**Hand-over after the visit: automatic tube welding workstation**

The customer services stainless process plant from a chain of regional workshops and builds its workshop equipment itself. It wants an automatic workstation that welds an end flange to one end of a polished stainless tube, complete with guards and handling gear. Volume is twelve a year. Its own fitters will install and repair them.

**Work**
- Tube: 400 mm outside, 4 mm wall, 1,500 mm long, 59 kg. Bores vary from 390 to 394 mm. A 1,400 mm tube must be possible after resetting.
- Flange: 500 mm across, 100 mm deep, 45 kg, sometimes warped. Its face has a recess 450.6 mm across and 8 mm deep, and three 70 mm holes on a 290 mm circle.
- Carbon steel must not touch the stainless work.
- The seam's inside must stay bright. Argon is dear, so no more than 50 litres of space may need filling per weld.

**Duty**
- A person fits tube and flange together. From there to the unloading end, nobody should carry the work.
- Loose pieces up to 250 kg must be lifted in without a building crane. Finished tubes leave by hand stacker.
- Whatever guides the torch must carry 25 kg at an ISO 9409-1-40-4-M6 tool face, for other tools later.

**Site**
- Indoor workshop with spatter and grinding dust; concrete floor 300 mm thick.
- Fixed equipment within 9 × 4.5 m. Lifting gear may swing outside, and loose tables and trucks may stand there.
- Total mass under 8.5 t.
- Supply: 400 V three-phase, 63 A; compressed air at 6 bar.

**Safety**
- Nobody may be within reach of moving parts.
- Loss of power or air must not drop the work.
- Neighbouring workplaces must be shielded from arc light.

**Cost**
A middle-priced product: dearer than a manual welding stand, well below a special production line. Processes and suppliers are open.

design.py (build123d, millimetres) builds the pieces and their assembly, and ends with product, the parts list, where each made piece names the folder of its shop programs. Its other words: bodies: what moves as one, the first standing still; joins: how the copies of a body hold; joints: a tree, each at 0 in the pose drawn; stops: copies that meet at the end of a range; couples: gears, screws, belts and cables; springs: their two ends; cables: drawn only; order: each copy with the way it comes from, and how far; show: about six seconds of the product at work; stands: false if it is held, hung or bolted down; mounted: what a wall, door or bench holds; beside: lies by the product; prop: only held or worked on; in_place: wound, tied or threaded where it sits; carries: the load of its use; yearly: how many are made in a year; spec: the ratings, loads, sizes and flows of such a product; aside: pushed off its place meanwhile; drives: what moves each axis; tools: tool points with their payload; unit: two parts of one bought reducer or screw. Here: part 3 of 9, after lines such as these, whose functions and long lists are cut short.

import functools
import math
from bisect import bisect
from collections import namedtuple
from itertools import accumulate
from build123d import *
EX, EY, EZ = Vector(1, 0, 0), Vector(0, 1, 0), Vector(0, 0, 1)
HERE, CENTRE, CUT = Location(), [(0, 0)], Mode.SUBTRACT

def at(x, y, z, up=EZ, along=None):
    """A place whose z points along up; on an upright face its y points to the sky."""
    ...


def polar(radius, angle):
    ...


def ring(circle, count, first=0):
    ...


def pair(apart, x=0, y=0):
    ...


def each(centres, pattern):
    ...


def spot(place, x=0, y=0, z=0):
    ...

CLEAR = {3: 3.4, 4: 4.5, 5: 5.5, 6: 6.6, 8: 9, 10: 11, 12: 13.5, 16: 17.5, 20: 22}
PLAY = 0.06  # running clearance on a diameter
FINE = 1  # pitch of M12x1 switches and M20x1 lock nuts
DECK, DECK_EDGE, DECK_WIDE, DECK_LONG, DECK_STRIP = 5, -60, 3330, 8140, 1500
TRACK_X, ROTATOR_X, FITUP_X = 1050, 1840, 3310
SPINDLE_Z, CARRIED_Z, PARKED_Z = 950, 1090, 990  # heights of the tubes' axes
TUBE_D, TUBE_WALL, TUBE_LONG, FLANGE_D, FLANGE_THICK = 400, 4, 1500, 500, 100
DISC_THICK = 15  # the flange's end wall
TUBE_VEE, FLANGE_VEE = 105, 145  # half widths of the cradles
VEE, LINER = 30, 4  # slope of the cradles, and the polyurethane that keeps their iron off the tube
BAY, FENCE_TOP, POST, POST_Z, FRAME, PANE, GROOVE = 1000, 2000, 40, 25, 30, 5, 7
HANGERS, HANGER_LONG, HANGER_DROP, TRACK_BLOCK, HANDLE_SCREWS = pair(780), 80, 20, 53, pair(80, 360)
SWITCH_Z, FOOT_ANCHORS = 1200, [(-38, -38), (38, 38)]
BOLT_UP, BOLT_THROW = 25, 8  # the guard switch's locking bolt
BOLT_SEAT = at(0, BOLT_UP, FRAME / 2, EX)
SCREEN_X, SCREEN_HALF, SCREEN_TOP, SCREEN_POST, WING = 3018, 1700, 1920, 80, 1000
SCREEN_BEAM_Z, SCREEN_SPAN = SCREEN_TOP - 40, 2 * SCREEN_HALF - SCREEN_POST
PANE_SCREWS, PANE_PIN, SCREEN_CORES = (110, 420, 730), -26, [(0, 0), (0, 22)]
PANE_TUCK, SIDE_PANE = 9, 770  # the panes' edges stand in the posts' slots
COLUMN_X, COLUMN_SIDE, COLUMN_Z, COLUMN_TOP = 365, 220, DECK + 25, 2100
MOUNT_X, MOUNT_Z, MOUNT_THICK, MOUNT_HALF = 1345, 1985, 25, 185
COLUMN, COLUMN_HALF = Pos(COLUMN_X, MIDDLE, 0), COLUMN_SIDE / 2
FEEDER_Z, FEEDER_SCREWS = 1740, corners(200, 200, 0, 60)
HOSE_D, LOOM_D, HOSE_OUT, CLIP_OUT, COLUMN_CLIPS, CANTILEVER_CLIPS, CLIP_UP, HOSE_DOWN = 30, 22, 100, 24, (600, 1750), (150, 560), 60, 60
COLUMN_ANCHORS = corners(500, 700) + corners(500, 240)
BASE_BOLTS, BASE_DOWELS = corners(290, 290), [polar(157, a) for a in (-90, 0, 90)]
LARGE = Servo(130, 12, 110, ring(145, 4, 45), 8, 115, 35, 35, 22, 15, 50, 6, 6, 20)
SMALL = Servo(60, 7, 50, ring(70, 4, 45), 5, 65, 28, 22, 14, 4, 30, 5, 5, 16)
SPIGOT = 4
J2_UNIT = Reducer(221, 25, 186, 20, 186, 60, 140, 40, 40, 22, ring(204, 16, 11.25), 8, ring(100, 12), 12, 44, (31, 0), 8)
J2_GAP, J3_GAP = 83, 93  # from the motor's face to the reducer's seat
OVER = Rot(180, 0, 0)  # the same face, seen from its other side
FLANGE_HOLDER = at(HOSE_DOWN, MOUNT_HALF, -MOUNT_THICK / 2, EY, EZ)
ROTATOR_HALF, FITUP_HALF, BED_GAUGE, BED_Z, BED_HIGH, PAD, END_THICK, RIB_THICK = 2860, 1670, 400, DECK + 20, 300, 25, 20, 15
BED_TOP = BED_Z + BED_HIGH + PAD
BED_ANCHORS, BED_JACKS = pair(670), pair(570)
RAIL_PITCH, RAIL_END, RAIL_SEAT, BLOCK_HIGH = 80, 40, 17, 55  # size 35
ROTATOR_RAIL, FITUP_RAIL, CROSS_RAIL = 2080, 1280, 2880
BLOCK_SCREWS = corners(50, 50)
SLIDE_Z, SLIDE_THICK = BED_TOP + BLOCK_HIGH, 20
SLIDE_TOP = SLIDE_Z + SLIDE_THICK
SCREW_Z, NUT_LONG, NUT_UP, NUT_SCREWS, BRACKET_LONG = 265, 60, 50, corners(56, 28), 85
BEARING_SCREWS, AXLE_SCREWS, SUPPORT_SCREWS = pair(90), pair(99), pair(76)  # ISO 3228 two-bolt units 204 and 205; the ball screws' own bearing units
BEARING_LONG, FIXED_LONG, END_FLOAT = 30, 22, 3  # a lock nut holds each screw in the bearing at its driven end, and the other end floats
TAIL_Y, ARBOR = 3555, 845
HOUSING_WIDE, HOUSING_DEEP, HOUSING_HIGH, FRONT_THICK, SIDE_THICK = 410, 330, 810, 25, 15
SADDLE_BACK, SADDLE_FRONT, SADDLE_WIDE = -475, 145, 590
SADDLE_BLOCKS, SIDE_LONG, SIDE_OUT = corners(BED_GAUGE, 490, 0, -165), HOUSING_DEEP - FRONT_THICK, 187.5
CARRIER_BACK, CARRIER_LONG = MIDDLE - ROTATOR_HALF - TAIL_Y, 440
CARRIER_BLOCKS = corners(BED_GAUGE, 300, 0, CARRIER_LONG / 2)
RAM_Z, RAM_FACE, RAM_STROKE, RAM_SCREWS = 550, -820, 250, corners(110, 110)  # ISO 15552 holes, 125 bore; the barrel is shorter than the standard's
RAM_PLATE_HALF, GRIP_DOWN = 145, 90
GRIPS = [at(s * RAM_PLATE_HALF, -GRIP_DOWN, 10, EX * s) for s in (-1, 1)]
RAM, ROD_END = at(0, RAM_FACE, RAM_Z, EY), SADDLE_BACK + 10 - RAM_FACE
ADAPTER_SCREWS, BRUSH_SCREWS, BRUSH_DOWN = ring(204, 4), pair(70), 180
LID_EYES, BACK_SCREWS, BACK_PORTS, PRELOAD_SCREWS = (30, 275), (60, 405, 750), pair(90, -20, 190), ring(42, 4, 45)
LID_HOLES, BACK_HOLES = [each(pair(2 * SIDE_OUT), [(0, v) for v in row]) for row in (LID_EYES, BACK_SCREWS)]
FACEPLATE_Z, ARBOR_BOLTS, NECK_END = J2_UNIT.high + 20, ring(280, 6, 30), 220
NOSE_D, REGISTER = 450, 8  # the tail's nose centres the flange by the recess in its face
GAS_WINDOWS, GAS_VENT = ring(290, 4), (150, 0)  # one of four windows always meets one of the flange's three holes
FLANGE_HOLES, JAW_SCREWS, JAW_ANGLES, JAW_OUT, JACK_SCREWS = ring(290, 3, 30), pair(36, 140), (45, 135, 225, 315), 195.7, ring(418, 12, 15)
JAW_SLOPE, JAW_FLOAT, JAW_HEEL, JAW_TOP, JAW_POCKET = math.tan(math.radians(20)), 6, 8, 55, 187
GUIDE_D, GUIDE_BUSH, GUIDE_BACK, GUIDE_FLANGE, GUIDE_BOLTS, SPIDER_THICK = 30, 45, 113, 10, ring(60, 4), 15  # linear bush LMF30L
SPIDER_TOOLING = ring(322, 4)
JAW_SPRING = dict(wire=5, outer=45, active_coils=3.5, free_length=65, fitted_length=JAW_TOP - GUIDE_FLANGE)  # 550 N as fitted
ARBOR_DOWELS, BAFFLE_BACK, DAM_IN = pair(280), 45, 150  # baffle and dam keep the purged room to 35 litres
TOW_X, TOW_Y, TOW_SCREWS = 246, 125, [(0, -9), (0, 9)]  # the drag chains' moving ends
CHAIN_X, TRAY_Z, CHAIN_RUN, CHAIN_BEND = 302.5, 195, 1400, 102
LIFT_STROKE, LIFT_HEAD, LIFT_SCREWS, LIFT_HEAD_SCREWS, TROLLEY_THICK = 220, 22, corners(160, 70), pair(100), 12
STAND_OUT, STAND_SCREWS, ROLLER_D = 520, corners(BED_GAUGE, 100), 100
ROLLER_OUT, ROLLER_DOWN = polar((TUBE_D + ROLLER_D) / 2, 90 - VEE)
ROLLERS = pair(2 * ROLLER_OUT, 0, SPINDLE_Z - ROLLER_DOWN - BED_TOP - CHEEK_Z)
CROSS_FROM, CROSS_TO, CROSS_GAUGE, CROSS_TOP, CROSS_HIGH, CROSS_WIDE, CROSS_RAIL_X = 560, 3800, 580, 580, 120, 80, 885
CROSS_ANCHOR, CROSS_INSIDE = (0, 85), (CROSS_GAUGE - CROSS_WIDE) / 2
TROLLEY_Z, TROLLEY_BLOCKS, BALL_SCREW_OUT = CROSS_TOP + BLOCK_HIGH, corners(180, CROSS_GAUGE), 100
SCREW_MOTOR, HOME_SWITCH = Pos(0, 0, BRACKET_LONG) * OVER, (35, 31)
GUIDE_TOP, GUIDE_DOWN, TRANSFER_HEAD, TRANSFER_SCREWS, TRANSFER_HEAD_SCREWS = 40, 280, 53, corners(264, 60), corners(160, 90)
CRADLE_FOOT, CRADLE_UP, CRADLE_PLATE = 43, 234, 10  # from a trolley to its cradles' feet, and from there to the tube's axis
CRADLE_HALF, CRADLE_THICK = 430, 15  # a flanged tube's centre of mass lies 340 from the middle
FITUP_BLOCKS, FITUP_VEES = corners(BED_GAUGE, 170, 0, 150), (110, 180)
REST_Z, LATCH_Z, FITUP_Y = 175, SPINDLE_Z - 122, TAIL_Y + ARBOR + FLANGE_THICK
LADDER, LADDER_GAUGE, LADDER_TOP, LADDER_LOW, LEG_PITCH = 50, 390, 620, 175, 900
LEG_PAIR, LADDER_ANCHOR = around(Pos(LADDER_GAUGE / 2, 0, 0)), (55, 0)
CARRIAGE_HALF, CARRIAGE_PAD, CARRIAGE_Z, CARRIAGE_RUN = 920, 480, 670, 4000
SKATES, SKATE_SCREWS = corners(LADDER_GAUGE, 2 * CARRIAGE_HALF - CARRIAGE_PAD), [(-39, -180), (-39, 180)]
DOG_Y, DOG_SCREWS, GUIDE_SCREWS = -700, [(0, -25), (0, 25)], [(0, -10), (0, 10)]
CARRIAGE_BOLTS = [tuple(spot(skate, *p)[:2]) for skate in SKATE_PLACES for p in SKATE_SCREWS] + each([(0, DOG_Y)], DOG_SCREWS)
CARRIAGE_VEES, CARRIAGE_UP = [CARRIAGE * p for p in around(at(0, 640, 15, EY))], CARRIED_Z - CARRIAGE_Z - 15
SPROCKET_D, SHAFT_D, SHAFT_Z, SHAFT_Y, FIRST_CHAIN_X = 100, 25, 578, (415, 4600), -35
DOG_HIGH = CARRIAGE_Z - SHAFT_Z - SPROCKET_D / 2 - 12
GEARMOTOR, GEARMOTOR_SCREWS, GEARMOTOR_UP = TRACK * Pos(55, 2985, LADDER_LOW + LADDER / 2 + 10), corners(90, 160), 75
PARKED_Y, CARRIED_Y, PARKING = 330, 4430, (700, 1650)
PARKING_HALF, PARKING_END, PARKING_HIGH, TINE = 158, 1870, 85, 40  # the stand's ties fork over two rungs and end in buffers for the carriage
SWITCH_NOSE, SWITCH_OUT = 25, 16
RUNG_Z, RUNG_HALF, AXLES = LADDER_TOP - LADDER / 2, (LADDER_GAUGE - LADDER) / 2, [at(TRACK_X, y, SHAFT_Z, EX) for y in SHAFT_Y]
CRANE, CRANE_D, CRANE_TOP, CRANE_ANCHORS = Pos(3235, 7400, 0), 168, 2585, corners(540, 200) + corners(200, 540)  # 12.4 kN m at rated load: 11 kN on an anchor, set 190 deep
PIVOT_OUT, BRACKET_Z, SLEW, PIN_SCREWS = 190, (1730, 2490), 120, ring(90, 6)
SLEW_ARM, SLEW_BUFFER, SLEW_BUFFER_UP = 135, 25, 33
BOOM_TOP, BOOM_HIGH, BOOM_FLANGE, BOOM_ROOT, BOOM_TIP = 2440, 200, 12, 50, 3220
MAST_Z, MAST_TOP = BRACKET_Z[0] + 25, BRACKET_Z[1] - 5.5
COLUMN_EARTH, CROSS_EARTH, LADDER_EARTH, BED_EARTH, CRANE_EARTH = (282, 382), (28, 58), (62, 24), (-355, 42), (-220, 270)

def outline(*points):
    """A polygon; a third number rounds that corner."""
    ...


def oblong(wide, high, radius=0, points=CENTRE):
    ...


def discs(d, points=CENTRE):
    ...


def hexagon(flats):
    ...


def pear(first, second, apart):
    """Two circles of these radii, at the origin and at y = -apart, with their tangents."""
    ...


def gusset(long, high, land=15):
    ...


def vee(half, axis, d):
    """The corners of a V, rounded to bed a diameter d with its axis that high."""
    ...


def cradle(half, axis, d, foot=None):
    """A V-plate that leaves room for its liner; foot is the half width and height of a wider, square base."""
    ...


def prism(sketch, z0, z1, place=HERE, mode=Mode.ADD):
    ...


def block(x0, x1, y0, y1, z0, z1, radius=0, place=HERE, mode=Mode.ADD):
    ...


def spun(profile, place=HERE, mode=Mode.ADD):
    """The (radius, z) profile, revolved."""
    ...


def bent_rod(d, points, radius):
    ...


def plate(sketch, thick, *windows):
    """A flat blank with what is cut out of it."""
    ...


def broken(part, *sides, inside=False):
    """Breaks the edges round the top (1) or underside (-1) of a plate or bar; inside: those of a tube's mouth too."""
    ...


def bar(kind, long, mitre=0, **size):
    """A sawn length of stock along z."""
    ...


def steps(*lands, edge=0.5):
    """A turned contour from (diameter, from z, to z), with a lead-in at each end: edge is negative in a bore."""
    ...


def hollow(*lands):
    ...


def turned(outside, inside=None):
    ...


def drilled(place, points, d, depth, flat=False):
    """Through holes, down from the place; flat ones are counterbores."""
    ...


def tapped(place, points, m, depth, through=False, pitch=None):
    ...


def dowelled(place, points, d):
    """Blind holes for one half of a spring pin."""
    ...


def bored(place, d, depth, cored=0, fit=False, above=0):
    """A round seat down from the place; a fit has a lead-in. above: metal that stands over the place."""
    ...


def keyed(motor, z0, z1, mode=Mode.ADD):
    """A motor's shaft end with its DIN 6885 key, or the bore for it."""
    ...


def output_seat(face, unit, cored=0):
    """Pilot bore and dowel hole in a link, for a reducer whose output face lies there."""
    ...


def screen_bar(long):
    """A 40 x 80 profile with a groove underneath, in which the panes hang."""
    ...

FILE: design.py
def make_screen_beam():
    with BuildPart() as part:
        screen_bar(SCREEN_SPAN)
        tapped(Pos(0, 0, SCREEN_SPAN), SCREEN_CORES, 8, 22)
        drilled(at(20, PANE_PIN, 0, EX), [(0, z) for s in PANE_SCREWS for z in (s, SCREEN_SPAN - s)], CLEAR[6], 40)
    return part.part


def make_screen_wing():
    with BuildPart() as part:
        screen_bar(WING)
        drilled(at(20, PANE_PIN, 0, EX), [(0, z) for z in PANE_SCREWS], CLEAR[6], 40)
    return part.part


def make_pane_clip():
    with BuildPart() as part:
        plate(oblong(130, 30, 3), 10)
        tapped(Pos(0, 0, 10), CENTRE, 6, 10, through=True)
    return part.part


def make_wing_pane():
    with BuildPart() as part:
        plate(outline((-PANE_TUCK, 13), (-PANE_TUCK, -1620), (835, -1620), (835, -1420, 20), (895, -1000, 20), (915, -570, 20), (WING - 5, -570), (WING - 5, 13)), PANE)  # notched round the housing
        drilled(Pos(0, 0, PANE), [(x, 0) for x in PANE_SCREWS], CLEAR[6], PANE)
    return part.part


def make_side_pane():
    with BuildPart() as part:
        plate(outline((-PANE_TUCK, 13), (-PANE_TUCK, -1410), (SIDE_PANE, -1410), (SIDE_PANE, 13)), PANE)  # narrower, so that a flanged tube passes
        drilled(Pos(0, 0, PANE), [(x, 0) for x in PANE_SCREWS], CLEAR[6], PANE)
    return part.part


def make_post_foot():
    with BuildPart() as part:
        plate(oblong(110, 110, 6), 10, discs(CLEAR[12], FOOT_ANCHORS))
        prism(oblong(50, 50, 3), 10, 110)
        for turn in (0, 90, 180, 270):
            prism(outline((24, 10), (54, 10), (28, 105), (24, 105)), -4, 4, Rot(0, 0, turn) * at(0, 0, 0, -EY))
        prism(oblong(POST + 0.4, POST + 0.4), POST_Z - DECK, 110, mode=CUT)
        spun([(0, 0), (7.5, 0), (7.5, 9), (4.5, 9), (4.5, 21), (0, 21)], mode=CUT)
    return part.part


def make_post_cap(side, pin):
    with BuildPart() as part:
        prism(oblong(side, side, 3), 0, 4)
        prism(discs(pin), -10, 0)
    return part.part


def make_door_hanger():
    with BuildPart() as part:
        block(-HANGER_LONG / 2, HANGER_LONG / 2, -5, 5, 8, 34)
        prism(discs(11), -HANGER_DROP, 8)
        for y in (-15.9, 5):
            prism(discs(35.8, pair(40, 0, 21.9)), y, y + 10.9, at(0, 0, 0, -EY))
        prism(discs(8), -HANGER_DROP - 14, 0)
    return part.part


def make_door_handle():
    (x0, _), (x1, _) = HANDLE_SCREWS
    with BuildPart() as part:
        bent_rod(16, [(x0, 0, 0), (x0, 0, 45), (x1, 0, 45), (x1, 0, 0)], 16)
        prism(discs(18, [(x1 - 20, 45)]), -150, 20, at(0, 0, 0, -EY))
        prism(discs(6, HANDLE_SCREWS), 0, 14, mode=CUT)
    return part.part


def make_door_switch():
    with BuildPart() as part:
        block(-16, 16, -45, 45, 0, 22, 3)
        prism(discs(8), 0, 15, mode=CUT)
        spun([(0, -16), (4, -16), (4, -6), (5.5, -6), (5.5, BOLT_THROW), (0, BOLT_THROW)], BOLT_SEAT, CUT)
    return part.part


def make_switch_tag():
    with BuildPart() as part:
        block(-12, 12, -40, 40, 0, 7, 3)
        block(-PANE / 2 - 0.2, PANE / 2 + 0.2, -40, 40, -6, 0)
        prism(discs(9, [(0, BOLT_UP)]), 1, 7, mode=CUT)
    return part.part


def make_door_bolt():
    with BuildPart() as part:
        spun([(0, -28), (3, -28), (3.97, -27), (3.97, -6), (5.47, -6), (5.47, 0), (0, 0)])
    return part.part


def make_stop_station():
    with BuildPart() as part:
        block(-20, 20, -55, 55, 0, 40, 4)
        block(-4.1, 4.1, -40, 40, -8, 0)
        spun([(0, 40), (10, 40), (10, 50), (20, 50), (18, 62), (0, 64)])
    return part.part


def make_panel_clamp():  # about the post; its hammer-head bolt stands in the post's slot and its lip in the stile's
    with BuildPart() as part:
        stile = -(POST + FRAME) / 2
        prism(outline((12, POST / 2), (12, POST / 2 + 5), (stile - 8, POST / 2 + 5), (stile - 8, FRAME / 2), (-POST / 2 - 1, FRAME / 2), (-POST / 2 - 1, POST / 2)), -15, 15)
        block(stile - PANE / 2 - 0.2, stile + PANE / 2 + 0.2, FRAME / 2 - 5, FRAME / 2, -15, 15)
        block(-4.1, 4.1, POST / 2 - 8, POST / 2, -8, 8)
        prism(hexagon(13), 5, 12, at(0, POST / 2, 0, EY))
    return part.part


def make_shim():
    with BuildPart() as part:
        plate(oblong(70, 70, 4), DECK, discs(24))  # beside the floor plate
    return part.part


# ======== Column and cantilever
def make_column_foot():
    with BuildPart() as part:
        plate(oblong(600, 800, 20), 25, discs(CLEAR[20] + 2, COLUMN_ANCHORS))
        tapped(Pos(0, 0, 25), [COLUMN_EARTH], 8, 14)
    return part.part


def make_column_tube():
    with BuildPart() as part:
        bar("box", COLUMN_TOP - COLUMN_Z, w=COLUMN_SIDE, h=COLUMN_SIDE, wall=10, r=15)
        broken(part, 1)
        tapped(at(0, COLUMN_HALF, -COLUMN_Z, EY), [(0, z) for z in COLUMN_CLIPS], 8, 10, through=True)
    return part.part


def make_column_cap():
    with BuildPart() as part:
        plate(oblong(COLUMN_SIDE - 8, COLUMN_SIDE - 8, 12), 8, discs(100))
    return part.part


def make_column_gusset():
    with BuildPart() as part:
        plate(gusset(170, 300), 12)
    return part.part


def make_cantilever():
    with BuildPart() as part:
        bar("box", MOUNT_X - MOUNT_THICK - COLUMN_X - COLUMN_SIDE / 2, w=COLUMN_SIDE, h=COLUMN_SIDE, wall=10, r=15)
        tapped(at(COLUMN_HALF, 0, 0, EX), [(-HOSE_DOWN, CANTILEVER_CLIPS[0]), *[(CLIP_UP, z) for z in CANTILEVER_CLIPS]], 8, 10, through=True)
    return part.part


def make_knee_gusset():
    with BuildPart() as part:
        plate(gusset(600, 370), 12)
    return part.part


def make_mounting_flange():
    with BuildPart() as part:
        plate(oblong(400, 2 * MOUNT_HALF, 10), MOUNT_THICK, discs(140))
        broken(part, 1, -1)
        tapped(FLANGE_HOLDER * Pos(MOUNT_THICK, 0, 0), CENTRE, 8, 14)
        tapped(Pos(0, 0, MOUNT_THICK), BASE_BOLTS, 16, MOUNT_THICK, through=True)
        drilled(Pos(0, 0, MOUNT_THICK), BASE_DOWELS[::2], 8, MOUNT_THICK)
    return part.part


def make_long_rib():
    with BuildPart() as part:
        plate(gusset(440, 85, 10), 12)
        broken(part, 1, -1)
    return part.part


def make_short_rib():
    with BuildPart() as part:
        plate(gusset(180, 72, 10), 12)
    return part.part


def make_feeder_cheek():
    with BuildPart() as part:
        plate(outline((0, -330), (125, -200), (125, 200), (0, 330)), 10)
        broken(part, 1, -1)
    return part.part


def make_feeder_plate():
    with BuildPart() as part:
        plate(oblong(240, 400, 8), 10, discs(50))
        broken(part, 1, -1)
        tapped(Pos(0, 0, 10), FEEDER_SCREWS, 8, 10, through=True)
    return part.part


def make_wire_feeder():
    with BuildPart() as part:
        plate(oblong(230, 380, 8), 6, discs(CLEAR[8], FEEDER_SCREWS))
        block(-80, 80, -60, 185, 6, 70, 10)
        block(-130, -60, -200, -140, 0, 40, 6)
        spun([(0, 0), (25, 0), (25, 16), (100, 16), (100, 20), (88, 20), (88, 66), (100, 66), (100, 70), (0, 70)], at(-124, -170, -10, -EX))  # the spool comes off along the fence
        block(-84, -80, -40, 30, 14, 62, 1)  # cover of the feed rolls
    return part.part


# ======== Beds
def rail_holes(long):  # each rail is aligned and clamped on its welded frame, and is the jig through which its own holes are drilled and tapped
    return [RAIL_END + k * RAIL_PITCH for k in range((long - RAIL_END) // RAIL_PITCH + 1)]


def make_bed_beam(half):
    with BuildPart() as part:
        bar("box", 2 * half, w=100, h=BED_HIGH, wall=8, r=12)
    return part.part


def make_rail_pad(half, rail):
    top = at(0, PAD / 2, half, EY)
    with BuildPart() as part:
        bar("rect", 2 * half, w=90, h=PAD)  # too long to mill after welding, so the rails are shimmed level; the shims aren't drawn
        tapped(top, [(0, s * (half - 5 - z)) for s in (-1, 1) for z in rail_holes(rail)], 8, 15)
        if half == ROTATOR_HALF:
            tapped(top, [(0, s * STAND_OUT + y) for s in (-1, 1) for _, y in STAND_SCREWS[:2]], 10, 16)
    return part.part


def make_bed_end():
    top = BED_TOP - SCREW_Z
    with BuildPart() as part:
        plate(outline((-250, BED_Z - SCREW_Z), (250, BED_Z - SCREW_Z), (250, top), (90, top), (80, top - 20), (-80, top - 20), (-90, top), (-250, top)), END_THICK, discs(34))
        broken(part, 1)
        tapped(Pos(0, 0, END_THICK), BEARING_SCREWS, 10, END_THICK, through=True)
    return part.part


def make_bed_rib():
    with BuildPart() as part:
        plate(oblong(BED_GAUGE - 100, 260, 0, [(0, -85)]), RIB_THICK, discs(34), discs(60, [(0, -150)]))
        tapped(Pos(0, 0, RIB_THICK), BEARING_SCREWS, 10, RIB_THICK, through=True)
    return part.part


def make_bed_foot():
    with BuildPart() as part:
        plate(oblong(740, 170, 10), BED_Z - DECK, discs(CLEAR[20], BED_ANCHORS))
        tapped(Pos(0, 0, BED_Z - DECK), [BED_EARTH], 8, BED_Z - DECK, through=True)
        tapped(Pos(0, 0, BED_Z - DECK), BED_JACKS, 16, BED_Z - DECK, through=True)
    return part.part


def make_foot_gusset():
    with BuildPart() as part:
        plate(outline((0, 14), (14, 0), (110, 0), (110, 15), (15, 150), (0, 150)), 10, discs(26, [(36, 50)]))
    return part.part


def make_chain_tray():
    with BuildPart() as part:
        plate(oblong(105, 1050, 4), 8)
        tapped(Pos(0, 0, 8), pair(50, 0, 490), 6, 8, through=True)
    return part.part


def make_nut_post():
    with BuildPart() as part:
        bar("rect", SLIDE_Z - SCREW_Z - NUT_UP, w=80, h=50)
        drilled(Pos(0, 0, SLIDE_Z - SCREW_Z - NUT_UP), NUT_SCREWS, CLEAR[10], SLIDE_Z - SCREW_Z - NUT_UP)
    return part.part


def make_fitup_slide():
    with BuildPart() as part:
        plate(oblong(490, 300, 8, [(0, 150)]), SLIDE_THICK)
        broken(part, 1, -1)
        drilled(Pos(0, 0, SLIDE_THICK), each(FITUP_BLOCKS, BLOCK_SCREWS), CLEAR[8], SLIDE_THICK)
        drilled(Pos(0, NUT_LONG / 2, SLIDE_THICK), NUT_SCREWS, CLEAR[10], SLIDE_THICK)
    return part.part


def make_flange_cradle():
    with BuildPart() as part:
        plate(cradle(FLANGE_VEE, SPINDLE_Z - SLIDE_TOP, FLANGE_D), CRADLE_THICK, oblong(160, 110, 20, [(0, 110)]))
        broken(part, 1, -1)
    return part.part


def make_backrest():
    with BuildPart() as part:
        axis = SPINDLE_Z - SLIDE_TOP
        plate(outline((-150, 0), (150, 0), (150, axis - 260), (245, axis - 80), (245, axis + 20, 20), (-245, axis + 20, 20), (-245, axis - 80), (-150, axis - 260)), CRADLE_THICK, oblong(160, 150, 20, [(0, 130)]))
        broken(part, 1, -1)
        tapped(Pos(0, LATCH_Z - SLIDE_TOP, CRADLE_THICK), CENTRE, 20, CRADLE_THICK, through=True)
    return part.part


def make_backrest_gusset():
    with BuildPart() as part:
        plate(gusset(70, 420), 12)
        broken(part, 1, -1)
    return part.part


def make_latch_body():
    with BuildPart() as part:
        prism(hexagon(30), -20, 0)
        prism(discs(20), 0, CRADLE_THICK)
        prism(discs(12), -20, CRADLE_THICK, mode=CUT)
    return part.part


def make_latch_pawl():
    with BuildPart() as part:
        grip = CRADLE_THICK + LINER + REGISTER + DISC_THICK
        shoulder = -19.5  # inside the body, so that the handle bears on the body alone
        prism(discs(12 - PLAY), shoulder, grip)
        prism(oblong(8, 8), -36, shoulder)
        prism(discs(18), CRADLE_THICK + 0.05, CRADLE_THICK + 5)
        block(-10, 10, -10, 40, grip, grip + 8, 6)
    return part.part


def make_latch_handle():
    with BuildPart() as part:
        block(-45, 45, -10, 10, -40, -20.05, 8)
        prism(oblong(8, 8), -36, -20, mode=CUT)
    return part.part


def make_tube_rest():
    with BuildPart() as part:
        plate(cradle(TUBE_VEE, SPINDLE_Z - REST_Z, TUBE_D, (BED_GAUGE / 2 - 50, BED_TOP - REST_Z)), CRADLE_THICK, oblong(150, 380, 30, [(0, 270)]))
        broken(part, 1, -1)
    return part.part


def rail_section(more=0):
    right = [(17 + more, 0), (17 + more, 12), (13 + more, 16), (13 + more, 19 - more), (17 + more, 23 - more), (17 + more, 29 + more)]
    return outline(*right, *[(-x, y) for x, y in right[::-1]])


def make_rail(long):
    with BuildPart() as part:
        prism(rail_section(), 0, long, at(0, 0, 0, EY))
        prism(discs(CLEAR[8], [(0, y) for y in rail_holes(long)]), 0, 30, mode=CUT)
        prism(discs(14, [(0, y) for y in rail_holes(long)]), RAIL_SEAT, 30, mode=CUT)
    return part.part


def make_rail_block():
    with BuildPart() as part:
        block(-35, 35, -40, 40, 8, BLOCK_HIGH)
        block(-34, 34, -59, 59, 8, BLOCK_HIGH - 3)  # with a 3 mm scraper at each end
        prism(rail_section(0.04), -60, 60, at(0, 0, 0, EY), CUT)
        prism(discs(8, BLOCK_SCREWS), BLOCK_HIGH - 16, BLOCK_HIGH, mode=CUT)
    return part.part


def make_lead_screw(span):
    with BuildPart() as part:
        nut, far = -END_THICK - BEARING_LONG, span + RIB_THICK
        prism(discs(20 - PLAY), nut, far + 28)
        prism(discs(30), 0.05 - END_THICK, far - END_FLOAT)
        prism(discs(20), nut - 8, nut)
        prism(oblong(14, 14), nut - 35, nut - 8)  # square for the crank
    return part.part


def make_ball_screw(span):
    with BuildPart() as part:
        far = span + RIB_THICK
        prism(discs(20 - PLAY), -RIB_THICK - 28, far + FIXED_LONG)
        prism(discs(30), END_FLOAT - RIB_THICK, far - 0.05)
        prism(discs(20), far + FIXED_LONG, far + FIXED_LONG + 8)
        prism(discs(17), far + FIXED_LONG + 8, far + 50)
    return part.part


def make_screw_nut():
    with BuildPart() as part:
        block(-40, 40, -30, NUT_UP, 0, NUT_LONG, 3)
        prism(discs(30 + PLAY), 0, NUT_LONG, mode=CUT)
        prism(discs(10, NUT_SCREWS), -22, 0, at(0, NUT_UP, NUT_LONG / 2, EY), CUT)
    return part.part


def make_flange_bearing(bore, screws=BEARING_SCREWS, m=10):
    with BuildPart() as part:
        end = screws[1][0] + m + 2
        plate(outline((-end, -m), (0, -36, 30), (end, -m), (end, m), (0, 36, 30), (-end, m)), 12, discs(CLEAR[m], screws))
        prism(discs(56), 12, BEARING_LONG)
        prism(discs(bore + 0.04), 0, BEARING_LONG, mode=CUT)
    return part.part


def make_motor_bracket():
    with BuildPart() as part:
        plate(oblong(96, 60, 8), 12, discs(CLEAR[8], SUPPORT_SCREWS))
        prism(oblong(60, 60, 4), 12, BRACKET_LONG)
        spun([(0, 0), (10.02, 0), (10.02, FIXED_LONG), (25, FIXED_LONG), (25, BRACKET_LONG), (0, BRACKET_LONG)], mode=CUT)
        block(-17, 17, -30, 30, FIXED_LONG + 2, BRACKET_LONG - 12, mode=CUT)  # windows for the coupling's key
        prism(discs(5, SMALL.holes), BRACKET_LONG - 12, BRACKET_LONG, mode=CUT)
    return part.part


def make_coupling():
    with BuildPart() as part:
        prism(discs(40), 12, 54)
        keyed(SMALL, 12, 31, CUT)
        prism(discs(17), 34, 54, mode=CUT)
        prism(hexagon(4), 12, 20, at(8, 0, 20, -EY), CUT)  # clamp screws
        prism(hexagon(4), 12, 20, at(8, 0, 46, -EY), CUT)
    return part.part


def make_proximity_switch(nose=14):
    with BuildPart() as part:
        prism(discs(12), -nose, 35)
        prism(hexagon(17), 0, 4)
    return part.part


def make_drag_chain():
    """From its fixed end on the tray, round the bend and back under the saddle."""
    with BuildPart() as part:
        for wall, mode in ((0, Mode.ADD), (5, CUT)):
            with BuildSketch(Plane(at(wall - 45, -20, 0, EX))):
                with Locations((-200, CHAIN_BEND)):
                    SlotCenterToCenter(CHAIN_RUN, 2 * (CHAIN_BEND - wall))
                    SlotCenterToCenter(CHAIN_RUN, 2 * (CHAIN_BEND - 35 + wall), mode=CUT)
                Rectangle(CHAIN_RUN, 600, align=(Align.MIN, Align.CENTER), mode=CUT)
            extrude(amount=90 - 2 * wall, mode=mode)
        block(-45, 45, -25, 15, 0, 5)
        prism(discs(CLEAR[6], pair(50)), 0, 5, mode=CUT)
    return part.part


def make_chain_end():  # hangs from the saddle by two screws, round the chain's last link
    with BuildPart() as part:
        middle = CHAIN_X - TOW_X
        block(-8, 8, -19, 19, -12, 0)
        block(6, middle + 50, -35, 35, -41, 0)
        block(middle - 45.2, middle + 45.2, -35, 35, -36.2, 0, mode=CUT)
        prism(discs(6, TOW_SCREWS), -12, 0, mode=CUT)
    return part.part


# ======== Head and tail stock
def make_saddle():
    with BuildPart() as part:
        plate(oblong(SADDLE_WIDE, SADDLE_FRONT - SADDLE_BACK, 6, [(0, (SADDLE_FRONT + SADDLE_BACK) / 2)]), SLIDE_THICK, discs(80, [(0, -250)]))
        broken(part, 1, -1)
        drilled(Pos(0, 0, SLIDE_THICK), each(SADDLE_BLOCKS, BLOCK_SCREWS), CLEAR[8], SLIDE_THICK)
        drilled(Pos(0, 0, SLIDE_THICK), each(pair(2 * TOW_X, 0, TOW_Y), TOW_SCREWS), CLEAR[6], SLIDE_THICK)
    return part.part


def make_housing_front():
    with BuildPart() as part:
        plate(oblong(HOUSING_WIDE, HOUSING_HIGH, 0, [(0, SLIDE_TOP + HOUSING_HIGH / 2 - SPINDLE_Z)]), FRONT_THICK, discs(J2_UNIT.pilot - 6))
        bored(Pos(0, 0, FRONT_THICK), J2_UNIT.pilot, FRONT_THICK + 0.5, cored=J2_UNIT.pilot - 6, fit=True)  # centres reducer and motor on each other
        tapped(Pos(0, 0, FRONT_THICK), J2_UNIT.holes + ADAPTER_SCREWS + each([(0, -BRUSH_DOWN)], BRUSH_SCREWS), 8, FRONT_THICK, through=True)
    return part.part


def make_housing_side():
    with BuildPart() as part:
        plate(outline((0, 0), (SIDE_LONG, 0), (SIDE_LONG, HOUSING_HIGH), (0, HOUSING_HIGH)), SIDE_THICK)
        tapped(at(0, HOUSING_HIGH, SIDE_THICK / 2, EY, EX), [(x, 0) for x in LID_EYES], 8, 16)
        tapped(at(0, 0, SIDE_THICK / 2, -EX, EY), [(z, 0) for z in BACK_SCREWS], 6, 12)
    return part.part


def make_housing_gusset():
    with BuildPart() as part:
        plate(gusset(70, 720, 10), 12)
    return part.part


def make_housing_lid():
    with BuildPart() as part:
        plate(oblong(HOUSING_WIDE, HOUSING_DEEP + 3, 4, [(0, HOUSING_DEEP / 2 - 1.5)]), 5, discs(CLEAR[8], LID_HOLES))
        broken(part, 1)
    return part.part


def make_housing_back():
    with BuildPart() as part:
        plate(oblong(2 * SIDE_OUT + SIDE_THICK, HOUSING_HIGH - 12, 3, [(0, HOUSING_HIGH / 2 + 5)]), 3, discs(CLEAR[6], BACK_HOLES), discs(32, BACK_PORTS), oblong(36, 70, 4, [(95, 220)]))
        broken(part, 1)
    return part.part


def make_rod_lug():
    with BuildPart() as part:
        plate(outline((-75, 0), (75, 0), (75, 180, 10), (-75, 180, 10)), 20, discs(CLEAR[16], [(0, RAM_Z - SLIDE_TOP)]))
    return part.part


def make_carrier_plate():
    with BuildPart() as part:
        plate(oblong(500, CARRIER_LONG, 6, [(0, CARRIER_LONG / 2)]), SLIDE_THICK)
        broken(part, 1, -1)
        drilled(Pos(0, 0, SLIDE_THICK), each(CARRIER_BLOCKS, BLOCK_SCREWS), CLEAR[8], SLIDE_THICK)
        drilled(Pos(0, NUT_LONG / 2, SLIDE_THICK), NUT_SCREWS, CLEAR[10], SLIDE_THICK)
    return part.part

def make_ram_plate():
    with BuildPart() as part:
        plate(oblong(2 * RAM_PLATE_HALF, 220, 0, [(0, SLIDE_TOP + 110 - RAM_Z)]), 20, discs(100))
        for grip in GRIPS:
            tapped(grip, CENTRE, 10, 18)
        drilled(Pos(0, 0, 20), RAM_SCREWS, CLEAR[12], 20)
    return part.part


def make_ram_gusset():
    with BuildPart() as part:
        plate(gusset(320, 215), 15)
        broken(part, 1, -1)
    return part.part


def make_carrier_grip():
    with BuildPart() as part:
        spun([*shank(10, 15), (8, 0), (8, 150, 4), (0, 150)])
    return part.part


def make_ram_barrel():
    with BuildPart() as part:
        prism(discs(135), -285, -35)
        for z in (-320, -35):
            prism(oblong(140, 140, 10), z, z + 35)
        prism(discs(12, RAM_SCREWS), -285, -35)  # tie rods
        spun([(0, -400), (20, -400), (20, -375), (14, -375), (14, -345), (26, -345), (26, -320), (0, -320)])  # stroke adjuster
        prism(discs(94), 0, 55)  # spring-applied rod lock
        for z in (-283, -67):  # position switches
            block(66, 73, -4, 4, z, z + 30)
        spun([(0, -50 - RAM_STROKE), (62.5, -50 - RAM_STROKE), (62.5, -25), (16, -25), (16, 55), (0, 55)], mode=CUT)
        prism(discs(12, RAM_SCREWS), -22, 0, mode=CUT)
    return part.part


def make_ram_rod():
    with BuildPart() as part:
        spun([(0, -50), (62.45, -50), (62.45, -25), (15.97, -25), (15.97, ROD_END - 45), (28, ROD_END - 45), (28, ROD_END - 15), (48, ROD_END - 15), (48, ROD_END), (8, ROD_END), (8, ROD_END - 28), (0, ROD_END - 28)])
    return part.part


def make_spindle_adapter():
    face = J2_GAP - FRONT_THICK
    with BuildPart() as part:
        turned(steps((170, 0, 46), (J2_UNIT.flange, 46, face), (J2_UNIT.pilot - PLAY, face, face + 4)), hollow((LARGE.pilot + 5.6, 0, 1.6), (LARGE.pilot, 1.6, face + 4)))
        drilled(Pos(0, 0, face), ADAPTER_SCREWS, CLEAR[8], 12)
        tapped(OVER, LARGE.holes, 8, 16)
    return part.part


def make_bearing_housing():
    with BuildPart() as part:
        turned(steps((125, -90, -20), (J2_UNIT.pilot - PLAY, -20, 0), (J2_UNIT.flange, 0, J2_UNIT.thick)), hollow((94.97, -90, -67), (86, -67, 2), (94.97, 2, J2_UNIT.thick)))  # two bearings 32012
        drilled(Pos(0, 0, J2_UNIT.thick), J2_UNIT.holes, CLEAR[8], J2_UNIT.thick)
    return part.part


def make_tail_spindle():
    with BuildPart() as part:
        turned(steps((60.02, -89, 25), (72, 25, 34), (J2_UNIT.out, 34, J2_UNIT.high), (J2_UNIT.spigot - 0.03, J2_UNIT.high, J2_UNIT.high + SPIGOT)), hollow((20, -89, J2_UNIT.high + SPIGOT)))  # bored for purge gas
        tapped(Pos(0, 0, J2_UNIT.high), J2_UNIT.out_holes, 12, 26, through=True)
        tapped(at(0, 0, -89, -EZ), PRELOAD_SCREWS, 6, 16)
        dowelled(Pos(0, 0, J2_UNIT.high), [J2_UNIT.dowel], J2_UNIT.pin)
    return part.part


def make_preload_cap():
    with BuildPart() as part:
        turned(steps((72, 0, 16)))  # sets the bearings
        tapped(Pos(0, 0, 16), CENTRE, 16, 16, through=True)
        drilled(Pos(0, 0, 16), PRELOAD_SCREWS, CLEAR[6], 16)
    return part.part


def make_purge_union():
    with BuildPart() as part:
        spun([(5, 0), (8, 0), (8, 16), (14, 16), (14, 30), (22, 30), (22, 80), (5, 80)])
    return part.part


def make_faceplate():
    with BuildPart() as part:
        plate(discs(450), 20)
        tapped(Pos(0, 0, 20), CENTRE, 10, 20, through=True)  # gas way at the tail, plugged at the head
        drilled(Pos(0, 0, 20), J2_UNIT.out_holes, CLEAR[12], 20)
        tapped(Pos(0, 0, 20), ARBOR_BOLTS, 12, 20, through=True)
        drilled(Pos(0, 0, 20), ARBOR_DOWELS, 8, 20)
        output_seat(HERE, J2_UNIT)
    return part.part


def make_arbor_flange():
    with BuildPart() as part:
        plate(discs(320), 15, discs(150), discs(CLEAR[12], ARBOR_BOLTS))
        drilled(Pos(0, 0, 15), ARBOR_DOWELS, 8, 15)  # drilled after welding, true to the nose
    return part.part


def make_arbor_neck():
    with BuildPart() as part:
        bar("tube", NECK_END - FACEPLATE_Z - 15, d=219, wall=8)
    return part.part


def make_arbor_disc():
    with BuildPart() as part:
        plate(discs(390), 15, discs(150))
        tapped(Pos(0, 0, 15), [GAS_VENT], 10, 15, through=True)  # vent at the head, plugged at the tail
    return part.part


def make_arbor_barrel():
    with BuildPart() as part:
        bar("tube", ARBOR - 20 - NECK_END - 15, d=377, wall=7)
    return part.part


def make_arbor_nose():
    with BuildPart() as part:
        plate(discs(NOSE_D), 20, discs(100), discs(70, GAS_WINDOWS))
        broken(part, 1, -1)
        tapped(Pos(0, 0, 20), JACK_SCREWS, 12, 20, through=True)  # screws that square a warped flange
    return part.part


def make_head_nose():
    with BuildPart() as part:
        plate(discs(NOSE_D), 20, discs(GUIDE_BUSH - 5))
        broken(part, 1, -1)
        drilled(Pos(0, 0, 20), [*JACK_SCREWS[::3], GAS_VENT], 6.8, 20)  # tooling holes and vent
        tapped(Pos(0, 0, 20), GUIDE_BOLTS, 6, 12)
        bored(Pos(0, 0, 20), GUIDE_BUSH, 20.5, cored=GUIDE_BUSH - 5, fit=True)
        for angle in JAW_ANGLES:
            bored(Pos(*polar(JAW_POCKET, angle), 20), 32, JAW_HEEL + JAW_FLOAT + 1)
    return part.part


def make_purge_baffle():
    with BuildPart() as part:
        plate(discs(362.6), 5)
        tapped(Pos(0, 0, 5), CENTRE, 10, 5, through=True)
    return part.part


def make_purge_dam():
    with BuildPart() as part:
        spun([(4, 0), (TUBE_D / 2 - TUBE_WALL, 0), (TUBE_D / 2 - TUBE_WALL, 30), (4, 30)])
    return part.part


def make_centring_jaw():
    with BuildPart() as part:
        plate(outline((105, JAW_FLOAT), (176, JAW_FLOAT, 2), (176, -JAW_HEEL), (JAW_OUT + JAW_HEEL * JAW_SLOPE, -JAW_HEEL), (JAW_OUT - JAW_TOP * JAW_SLOPE, JAW_TOP), (105, JAW_TOP)), 20)
        tapped(at(0, JAW_TOP, 10, EY, EX), JAW_SCREWS, 10, 18)
    return part.part


def make_jaw_spider():  # the jaws are set true on it with a dial
    with BuildPart() as part:
        plate(discs(346), SPIDER_THICK, discs(90, ring(210, 4)))
        drilled(Pos(0, 0, SPIDER_THICK), [polar(r, a) for r, _ in JAW_SCREWS for a in JAW_ANGLES] + GUIDE_BOLTS, CLEAR[10], SPIDER_THICK)
        drilled(Pos(0, 0, SPIDER_THICK), CENTRE, CLEAR[12], SPIDER_THICK)
        drilled(Pos(0, 0, SPIDER_THICK), SPIDER_TOOLING, 6.8, SPIDER_THICK)
        bored(OVER, GUIDE_D, SPIGOT, cored=CLEAR[12], fit=True)
    return part.part


def make_jaw_shaft():
    with BuildPart() as part:
        z0, z1 = -GUIDE_BACK - JAW_FLOAT, JAW_TOP + SPIGOT
        spun([(0, z0), *steps((GUIDE_D - 0.03, z0, z1)), (0, z1)])
        for z in (z0, z1 - 26):
            prism(discs(12), z, z + 26, mode=CUT)
    return part.part


def make_jaw_bush():
    with BuildPart() as part:
        spun(steps((GUIDE_BUSH - 0.02, -GUIDE_BACK, 0), (74, 0, GUIDE_FLANGE)) + hollow((GUIDE_D, -GUIDE_BACK, GUIDE_FLANGE))[::-1])
        prism(discs(CLEAR[6], GUIDE_BOLTS), 0, GUIDE_FLANGE, mode=CUT)
    return part.part


def make_jaw_spring():
    with BuildPart() as part:
        prism(discs(JAW_SPRING["outer"]) - discs(JAW_SPRING["outer"] - 2 * JAW_SPRING["wire"]), 0, JAW_SPRING["fitted_length"])
    return part.part


def make_earth_brush():
    with BuildPart() as part:
        plate(oblong(96, 50, 6), 12, discs(CLEAR[8], BRUSH_SCREWS))
        prism(oblong(48, 44, 4), 12, 48)
        prism(oblong(40, 32, 2), 48, J2_UNIT.high)
    return part.part


def make_eye_bolt():
    with BuildPart() as part:
        spun([(0, -18), (4, -18), (4, 0), (10, 0), (9, 7), (0, 7)])
        with Locations(at(0, 0, 19, EX)):
            Torus(14, 4)
    return part.part


# ======== Lifts, roller stands and cross transfer
def make_stand_plate():
    with BuildPart() as part:
        plate(oblong(470, 150, 8), TROLLEY_THICK, oblong(204, 48, 6), discs(CLEAR[10], STAND_SCREWS))
        drilled(Pos(0, 0, TROLLEY_THICK), LIFT_SCREWS, CLEAR[8], TROLLEY_THICK)
    return part.part


def make_roller_base():
    with BuildPart() as part:
        plate(oblong(300, 90, 6, [(0, 15)]), 10, discs(CLEAR[10], LIFT_HEAD_SCREWS))
    return part.part


def make_roller_cheek():
    top = ROLLERS[0][1] + 28
    with BuildPart() as part:
        plate(outline((-140, 0), (140, 0), (ROLLER_OUT + 30, top, 20), (ROLLER_OUT - 25, top, 20), (45, 70, 30), (-45, 70, 30), (25 - ROLLER_OUT, top, 20), (-ROLLER_OUT - 30, top, 20)), 20)
        tapped(Pos(0, 0, 20), ROLLERS, 16, 20, through=True)
    return part.part


def make_roller():
    with BuildPart() as part:
        turned(steps((ROLLER_D, 0.2, 39.8), edge=2), hollow((20.1, 0.2, 39.8)))
    return part.part


def make_shoulder_screw():
    with BuildPart() as part:
        spun([(0, -18), (8, -18), (8, 0), (10, 0), (10, 40), (15, 40), (15, 54), (0, 54)])
        prism(hexagon(10), 46, 54, mode=CUT)
    return part.part


def make_lift_body():
    with BuildPart() as part:
        block(-110, 110, -45, 45, -LIFT_STROKE - 45, 0, 6)
        spun([(0, -LIFT_STROKE - 35), (31.5, -LIFT_STROKE - 35), (31.5, -15), (10, -15), (10, 0), (0, 0)], mode=CUT)
        prism(discs(35, pair(150)), -LIFT_STROKE - 45, 0, mode=CUT)
        prism(discs(8, LIFT_SCREWS), -18, 0, mode=CUT)
        for z in (-LIFT_STROKE - 40, -40):  # position switches
            block(-4, 4, -50, -45, z, z + 30)
    return part.part


def make_lift_ram():
    with BuildPart() as part:
        spun([(0, -LIFT_STROKE - 35), (31.45, -LIFT_STROKE - 35), (31.45, -LIFT_STROKE - 15), (9.97, -LIFT_STROKE - 15), (9.97, 2), (0, 2)])
        prism(discs(35 - PLAY, pair(150)), -LIFT_STROKE - 50, 2)
        prism(oblong(198, 44, 6), 2, LIFT_HEAD)
        prism(discs(10, LIFT_HEAD_SCREWS), 4, LIFT_HEAD, mode=CUT)
    return part.part


def make_transfer_body():
    with BuildPart() as part:
        block(-110, 110, -46, 46, -LIFT_STROKE - 45, GUIDE_TOP, 6)
        block(-145, 145, -46, 46, TROLLEY_THICK, TROLLEY_THICK + 14, 6)
        for z in (-LIFT_STROKE - 40, -40):  # position switches
            block(110, 114, -4, 4, z, z + 30)
        spun([(0, -LIFT_STROKE - 35), (40, -LIFT_STROKE - 35), (40, -15), (12.5, -15), (12.5, GUIDE_TOP), (0, GUIDE_TOP)], mode=CUT)
        prism(oblong(26, 28, 2, pair(160)), -LIFT_STROKE - 45, GUIDE_TOP, mode=CUT)
        prism(discs(CLEAR[8], TRANSFER_SCREWS), 0, GUIDE_TOP, mode=CUT)
    return part.part


def make_transfer_ram():
    with BuildPart() as part:
        spun([(0, -LIFT_STROKE - 35), (39.95, -LIFT_STROKE - 35), (39.95, -LIFT_STROKE - 15), (12.47, -LIFT_STROKE - 15), (12.47, GUIDE_TOP + 1), (0, GUIDE_TOP + 1)])
        prism(oblong(26 - PLAY, 28 - PLAY, 2, pair(160)), -GUIDE_DOWN, GUIDE_TOP + 1)
        prism(oblong(210, 116, 6), GUIDE_TOP + 1, TRANSFER_HEAD)
        prism(discs(10, TRANSFER_HEAD_SCREWS), GUIDE_TOP + 1, TRANSFER_HEAD, mode=CUT)
    return part.part


def make_cross_beam():
    with BuildPart() as part:
        bar("box", CROSS_TO - CROSS_FROM, w=CROSS_WIDE, h=CROSS_HIGH, wall=8, r=10)
        broken(part, 1, -1, inside=True)
        tapped(at(0, CROSS_HIGH / 2, CROSS_RAIL_X - CROSS_FROM, EY), [(0, z) for z in rail_holes(CROSS_RAIL)], 8, 8, through=True)
    return part.part


def make_cross_leg():
    with BuildPart() as part:
        bar("box", CROSS_TOP - CROSS_HIGH - DECK - 10, w=70, h=70, wall=4, r=6)
    return part.part


def make_cross_foot():
    with BuildPart() as part:
        plate(oblong(90, 160, 6, [(0, 32)]), 10, discs(CLEAR[12], [CROSS_ANCHOR]), discs(10))
        tapped(Pos(0, 0, 10), [CROSS_EARTH], 8, 10, through=True)
    return part.part


def make_cross_tie():
    with BuildPart() as part:
        bar("box", 2 * CROSS_INSIDE, w=50, h=50, wall=4, r=6)
    return part.part


def make_screw_bracket():
    with BuildPart() as part:
        plate(outline((-CROSS_INSIDE + BALL_SCREW_OUT, -110), (-60, -110), (50, -40), (50, 44), (-100, 44), (-100, -20), (-CROSS_INSIDE + BALL_SCREW_OUT, -20)), RIB_THICK, discs(34))
        tapped(Pos(0, 0, RIB_THICK), SUPPORT_SCREWS, 8, RIB_THICK, through=True)
        tapped(Pos(0, 0, RIB_THICK), [HOME_SWITCH], 12, RIB_THICK, through=True, pitch=FINE)  # IEC 60947-5-2
    return part.part


def make_trolley_plate():
    with BuildPart() as part:
        plate(oblong(380, CROSS_GAUGE + 90, 8), TROLLEY_THICK, oblong(232, 94, 6), discs(CLEAR[10], [(y, x - BALL_SCREW_OUT) for x, y in NUT_SCREWS]))
        drilled(Pos(0, 0, TROLLEY_THICK), each(TROLLEY_BLOCKS, BLOCK_SCREWS), CLEAR[8], TROLLEY_THICK)
        tapped(Pos(0, 0, TROLLEY_THICK), TRANSFER_SCREWS, 8, TROLLEY_THICK, through=True)
    return part.part


def make_cradle_plate():
    with BuildPart() as part:
        plate(oblong(2 * TUBE_VEE + 24, 2 * (CRADLE_HALF - CRADLE_THICK)), CRADLE_PLATE, discs(CLEAR[10], TRANSFER_HEAD_SCREWS), oblong(120, 230, 30, [(0, -250), (0, 250)]))
        broken(part, 1, -1)
    return part.part


def make_cradle_rib():
    with BuildPart() as part:
        bar("rect", 2 * (CRADLE_HALF - CRADLE_THICK), w=10, h=35)
    return part.part


def make_trolley_cradle():
    with BuildPart() as part:
        plate(cradle(TUBE_VEE, CRADLE_UP, TUBE_D), CRADLE_THICK)
    return part.part


def make_liner(half, d):
    with BuildPart() as part:
        prism(outline(*vee(half, 0, d), *vee(half, 0, d + 2 * LINER)[::-1]), 0, CRADLE_THICK)  # about the tube's axis
    return part.part


def make_backrest_liner():  # a half ring under the flange's rim, about its axis
    with BuildPart() as part:
        prism(discs(FLANGE_D - 14) - discs(NOSE_D - 10), 0, LINER)
        block(-FLANGE_D, FLANGE_D, 0, FLANGE_D, 0, LINER, mode=CUT)
    return part.part


# ======== Ladder track
def make_ladder_tube(long):
    with BuildPart() as part:
        bar("box", long, w=LADDER, h=LADDER, wall=4, r=5)
    return part.part


def make_bridge_tube(long):
    with BuildPart() as part:
        bar("box", long, w=LADDER, h=100, wall=4, r=5)
    return part.part


def make_ladder_foot():
    with BuildPart() as part:
        plate(oblong(112, 70, 6, [(21, 0)]), 10, discs(CLEAR[12], [LADDER_ANCHOR]), discs(10))
        tapped(Pos(0, 0, 10), [LADDER_EARTH], 8, 10, through=True)
    return part.part


def make_shaft_hanger():
    with BuildPart() as part:
        plate(oblong(140, 80, 5, [(0, -5)]), 10)
        tapped(Pos(0, 0, 10), AXLE_SCREWS, 10, 10, through=True)
    return part.part


def make_chain_shaft():
    with BuildPart() as part:
        bar("round", LADDER_GAUGE - LADDER - 21, d=SHAFT_D)
    return part.part


def make_motor_shelf():
    with BuildPart() as part:
        plate(oblong(LADDER_GAUGE - LADDER - 20, 260, 6), 10)
        tapped(Pos(GEARMOTOR.position.X - TRACK_X, 0, 10), GEARMOTOR_SCREWS, 8, 10, through=True)
    return part.part


def make_stop_plate():
    with BuildPart() as part:
        plate(oblong(36, 45, 0, [(0, 22.5)]), 12)
        tapped(Pos(0, 20, 12), CENTRE, 8, 12, through=True)
    return part.part


def make_parking_cradle():
    with BuildPart() as part:
        plate(cradle(TUBE_VEE, PARKED_Z - LADDER_TOP, TUBE_D, (PARKING_HALF, PARKING_HIGH)), CRADLE_THICK, oblong(40, 60, 8))  # notched over the chain
    return part.part


def make_parking_tie():  # x runs along the track, and y up from its top
    with BuildPart() as part:
        gap = LADDER / 2 + 1
        fork = [(-gap - TINE, 2), (-gap - TINE, -TINE), (-gap - 4, -TINE), (-gap, 10 - TINE), (-gap, 2), (gap, 2), (gap, 10 - TINE), (gap + 4, -TINE), (gap + TINE, -TINE), (gap + TINE, 2)]
        plate(outline(*each([(y, 0) for y in PARKING], fork)[1:], (PARKING_END, 2), (PARKING_END, PARKING_HIGH), (PARKING[0] - gap - TINE, PARKING_HIGH)), 10)
        broken(part, 1, -1)
    return part.part


def make_switch_bracket():
    with BuildPart() as part:
        plate(oblong(2 * SWITCH_OUT + 4, 36, 0, [(2, 0)]), 10)
        tapped(Pos(0, 0, 10), CENTRE, 12, 10, through=True, pitch=FINE)
    return part.part


def make_carriage_plate():
    inner, side = CARRIAGE_HALF - CARRIAGE_PAD, 245
    with BuildPart() as part:
        plate(outline((-side, -CARRIAGE_HALF), (side, -CARRIAGE_HALF), (side, -inner), (-165, -inner, 30), (-165, inner, 30), (side, inner), (side, CARRIAGE_HALF), (-side, CARRIAGE_HALF)), 15)
        broken(part, 1, -1)
        drilled(Pos(0, 0, 15), CARRIAGE_BOLTS, CLEAR[8], 15)
    return part.part


def make_carriage_cradle():
    with BuildPart() as part:
        plate(cradle(TUBE_VEE, CARRIAGE_UP, TUBE_D), CRADLE_THICK)
    return part.part


def make_chain_anchor():
    with BuildPart() as part:
        block(-14, 14, -40, 40, -10, DOG_HIGH)  # its two pins and its tension bolt aren't drawn
        block(-8.1, 8.1, -40, 40, -10, 0, mode=CUT)
        prism(discs(8, DOG_SCREWS), DOG_HIGH - 18, DOG_HIGH, mode=CUT)
    return part.part


def make_skate():
    with BuildPart() as part:
        block(-46, -32, -230, 230, -44, 0)
        block(-46, 0, -230, 230, -4, 0)
        for y in range(-210, 211, 60):
            spun([(0, -32), (29, -32), (29, -29), (20, -26.5), (20, -2), (0, -2)], at(0, y, -30, EX))  # coned flanges, 1.5 clear of the track
        prism(discs(8, SKATE_SCREWS), -18, 0, mode=CUT)
    return part.part


def make_buffer():
    with BuildPart() as part:
        spun([(0, -11), (4, -11), (4, 0), (15, 0), (13, 20), (0, 20)])
    return part.part


def make_sprocket():
    with BuildPart() as part:
        spun([(SHAFT_D / 2, -4), (SPROCKET_D / 2, -4), (SPROCKET_D / 2, 4), (24, 4), (24, 16), (SHAFT_D / 2, 16)])  # to the roots of its teeth
    return part.part


def make_roller_chain(apart):
    with BuildPart() as part:
        prism(pear(SPROCKET_D / 2 + 12, SPROCKET_D / 2 + 12, apart), -8, 8)
        prism(pear(SPROCKET_D / 2, SPROCKET_D / 2, apart), -8, 8, mode=CUT)
    return part.part


def make_chain_guide():
    with BuildPart() as part:
        plate(oblong(36, 220, 3), 7.5, discs(CLEAR[6], GUIDE_SCREWS))
        prism(discs(12, GUIDE_SCREWS), 4, 8, mode=CUT)
    return part.part


def make_guide_rung():
    with BuildPart() as part:
        bar("box", LADDER_GAUGE - LADDER, w=LADDER, h=LADDER, wall=6, r=8)
        tapped(at(0, LADDER / 2, RUNG_HALF, EY, EZ), GUIDE_SCREWS, 6, 6, through=True)
    return part.part


def make_gearmotor():
    with BuildPart() as part:
        plate(oblong(112, 200, 8), 10, oblong(CLEAR[8], 23, 4, GEARMOTOR_SCREWS))  # slots to tension the drive chain
        prism(oblong(130, 170, 25, [(0, 92)]), -50, 50, at(0, 0, 0, EX))
        spun([(0, 60), (34, 60), (34, 96), (70, 96), (70, 108), (62, 112), (62, 270), (68, 272), (68, 330, 18), (0, 330)], at(0, 0, 130, -EY))
        block(-40, 40, -230, -140, 180, 222, 8)  # terminal box
        prism(discs(58), 330, 370, at(0, 0, 130, -EY))  # encoder
        spun([(0, -50), ((SHAFT_D + PLAY) / 2, -50), ((SHAFT_D + PLAY) / 2, -20), (40, -20), (40, 20), (0, 20)], at(0, 0, GEARMOTOR_UP, EX), CUT)
    return part.part


def make_gearmotor_shaft():
    with BuildPart() as part:
        spun([(0, -96), (SHAFT_D / 2, -96), (SHAFT_D / 2, -19.95), (39.9, -19.95), (39.9, 19.95), (0, 19.95)])
    return part.part


# ======== Jib crane
def make_crane_foot():
    with BuildPart() as part:
        plate(oblong(640, 640, 60), 25, discs(CLEAR[20] + 2, CRANE_ANCHORS), discs(40))
        broken(part, 1)
        tapped(Pos(0, 0, 25), [CRANE_EARTH], 8, 14)
    return part.part


def make_crane_post():
    with BuildPart() as part:
        bar("tube", CRANE_TOP - DECK - 25, d=CRANE_D, wall=10)
    return part.part


def make_crane_gusset():
    with BuildPart() as part:
        plate(gusset(225, 280), 12)
    return part.part


def make_crane_cap():
    with BuildPart() as part:
        plate(discs(200), 15)
    return part.part


def make_pivot_bracket(ears=()):
    with BuildPart() as part:
        with BuildSketch(mode=Mode.PRIVATE) as blank:
            add(pear(112, 110, PIVOT_OUT))
            for stop in ears:
                ear = tuple(spot(Pos(0, -PIVOT_OUT, 0) * stop, z=-10)[:2])
                add(discs(100, [ear]))
                fillet(blank.vertices().sort_by_distance(ear)[:2], 5)
        plate(blank.sketch, 20, discs(CRANE_D + 0.2), discs(40.4, [(0, -PIVOT_OUT)]))
        broken(part, 1, -1)
        tapped(Pos(0, -PIVOT_OUT, 20), PIN_SCREWS, 10, 20, through=True)
    return part.part


def make_slew_stop():
    with BuildPart() as part:
        plate(oblong(60, 60, 0, [(0, 30)]), 20)
        tapped(Pos(0, SLEW_BUFFER_UP, 20), CENTRE, 10, 20, through=True)
    return part.part


def make_slew_buffer():
    with BuildPart() as part:
        spun([(0, -18), (5, -18), (5, 0), (25, 0), (23, SLEW_BUFFER), (0, SLEW_BUFFER)])
    return part.part


def make_pivot_pin():
    with BuildPart() as part:
        turned(steps((40 - PLAY, -50, 0), (115, 0, 10), edge=1))
        drilled(Pos(0, 0, 10), PIN_SCREWS, CLEAR[10], 10)
    return part.part


def make_pivot_bush():
    with BuildPart() as part:
        turned(steps((50.04, -19, 0), (66, 0, 5)), hollow((40, -19, 5)))
    return part.part


def make_boom_mast():
    with BuildPart() as part:
        bar("box", MAST_TOP - MAST_Z - 40, w=2 * BOOM_ROOT, h=2 * BOOM_ROOT, wall=8, r=12)
    return part.part


def make_mast_end():
    with BuildPart() as part:
        plate(oblong(2 * BOOM_ROOT, 2 * BOOM_ROOT, 12), 20, discs(46))
        bored(Pos(0, 0, 20), 50, 20.5, cored=46, fit=True)
    return part.part
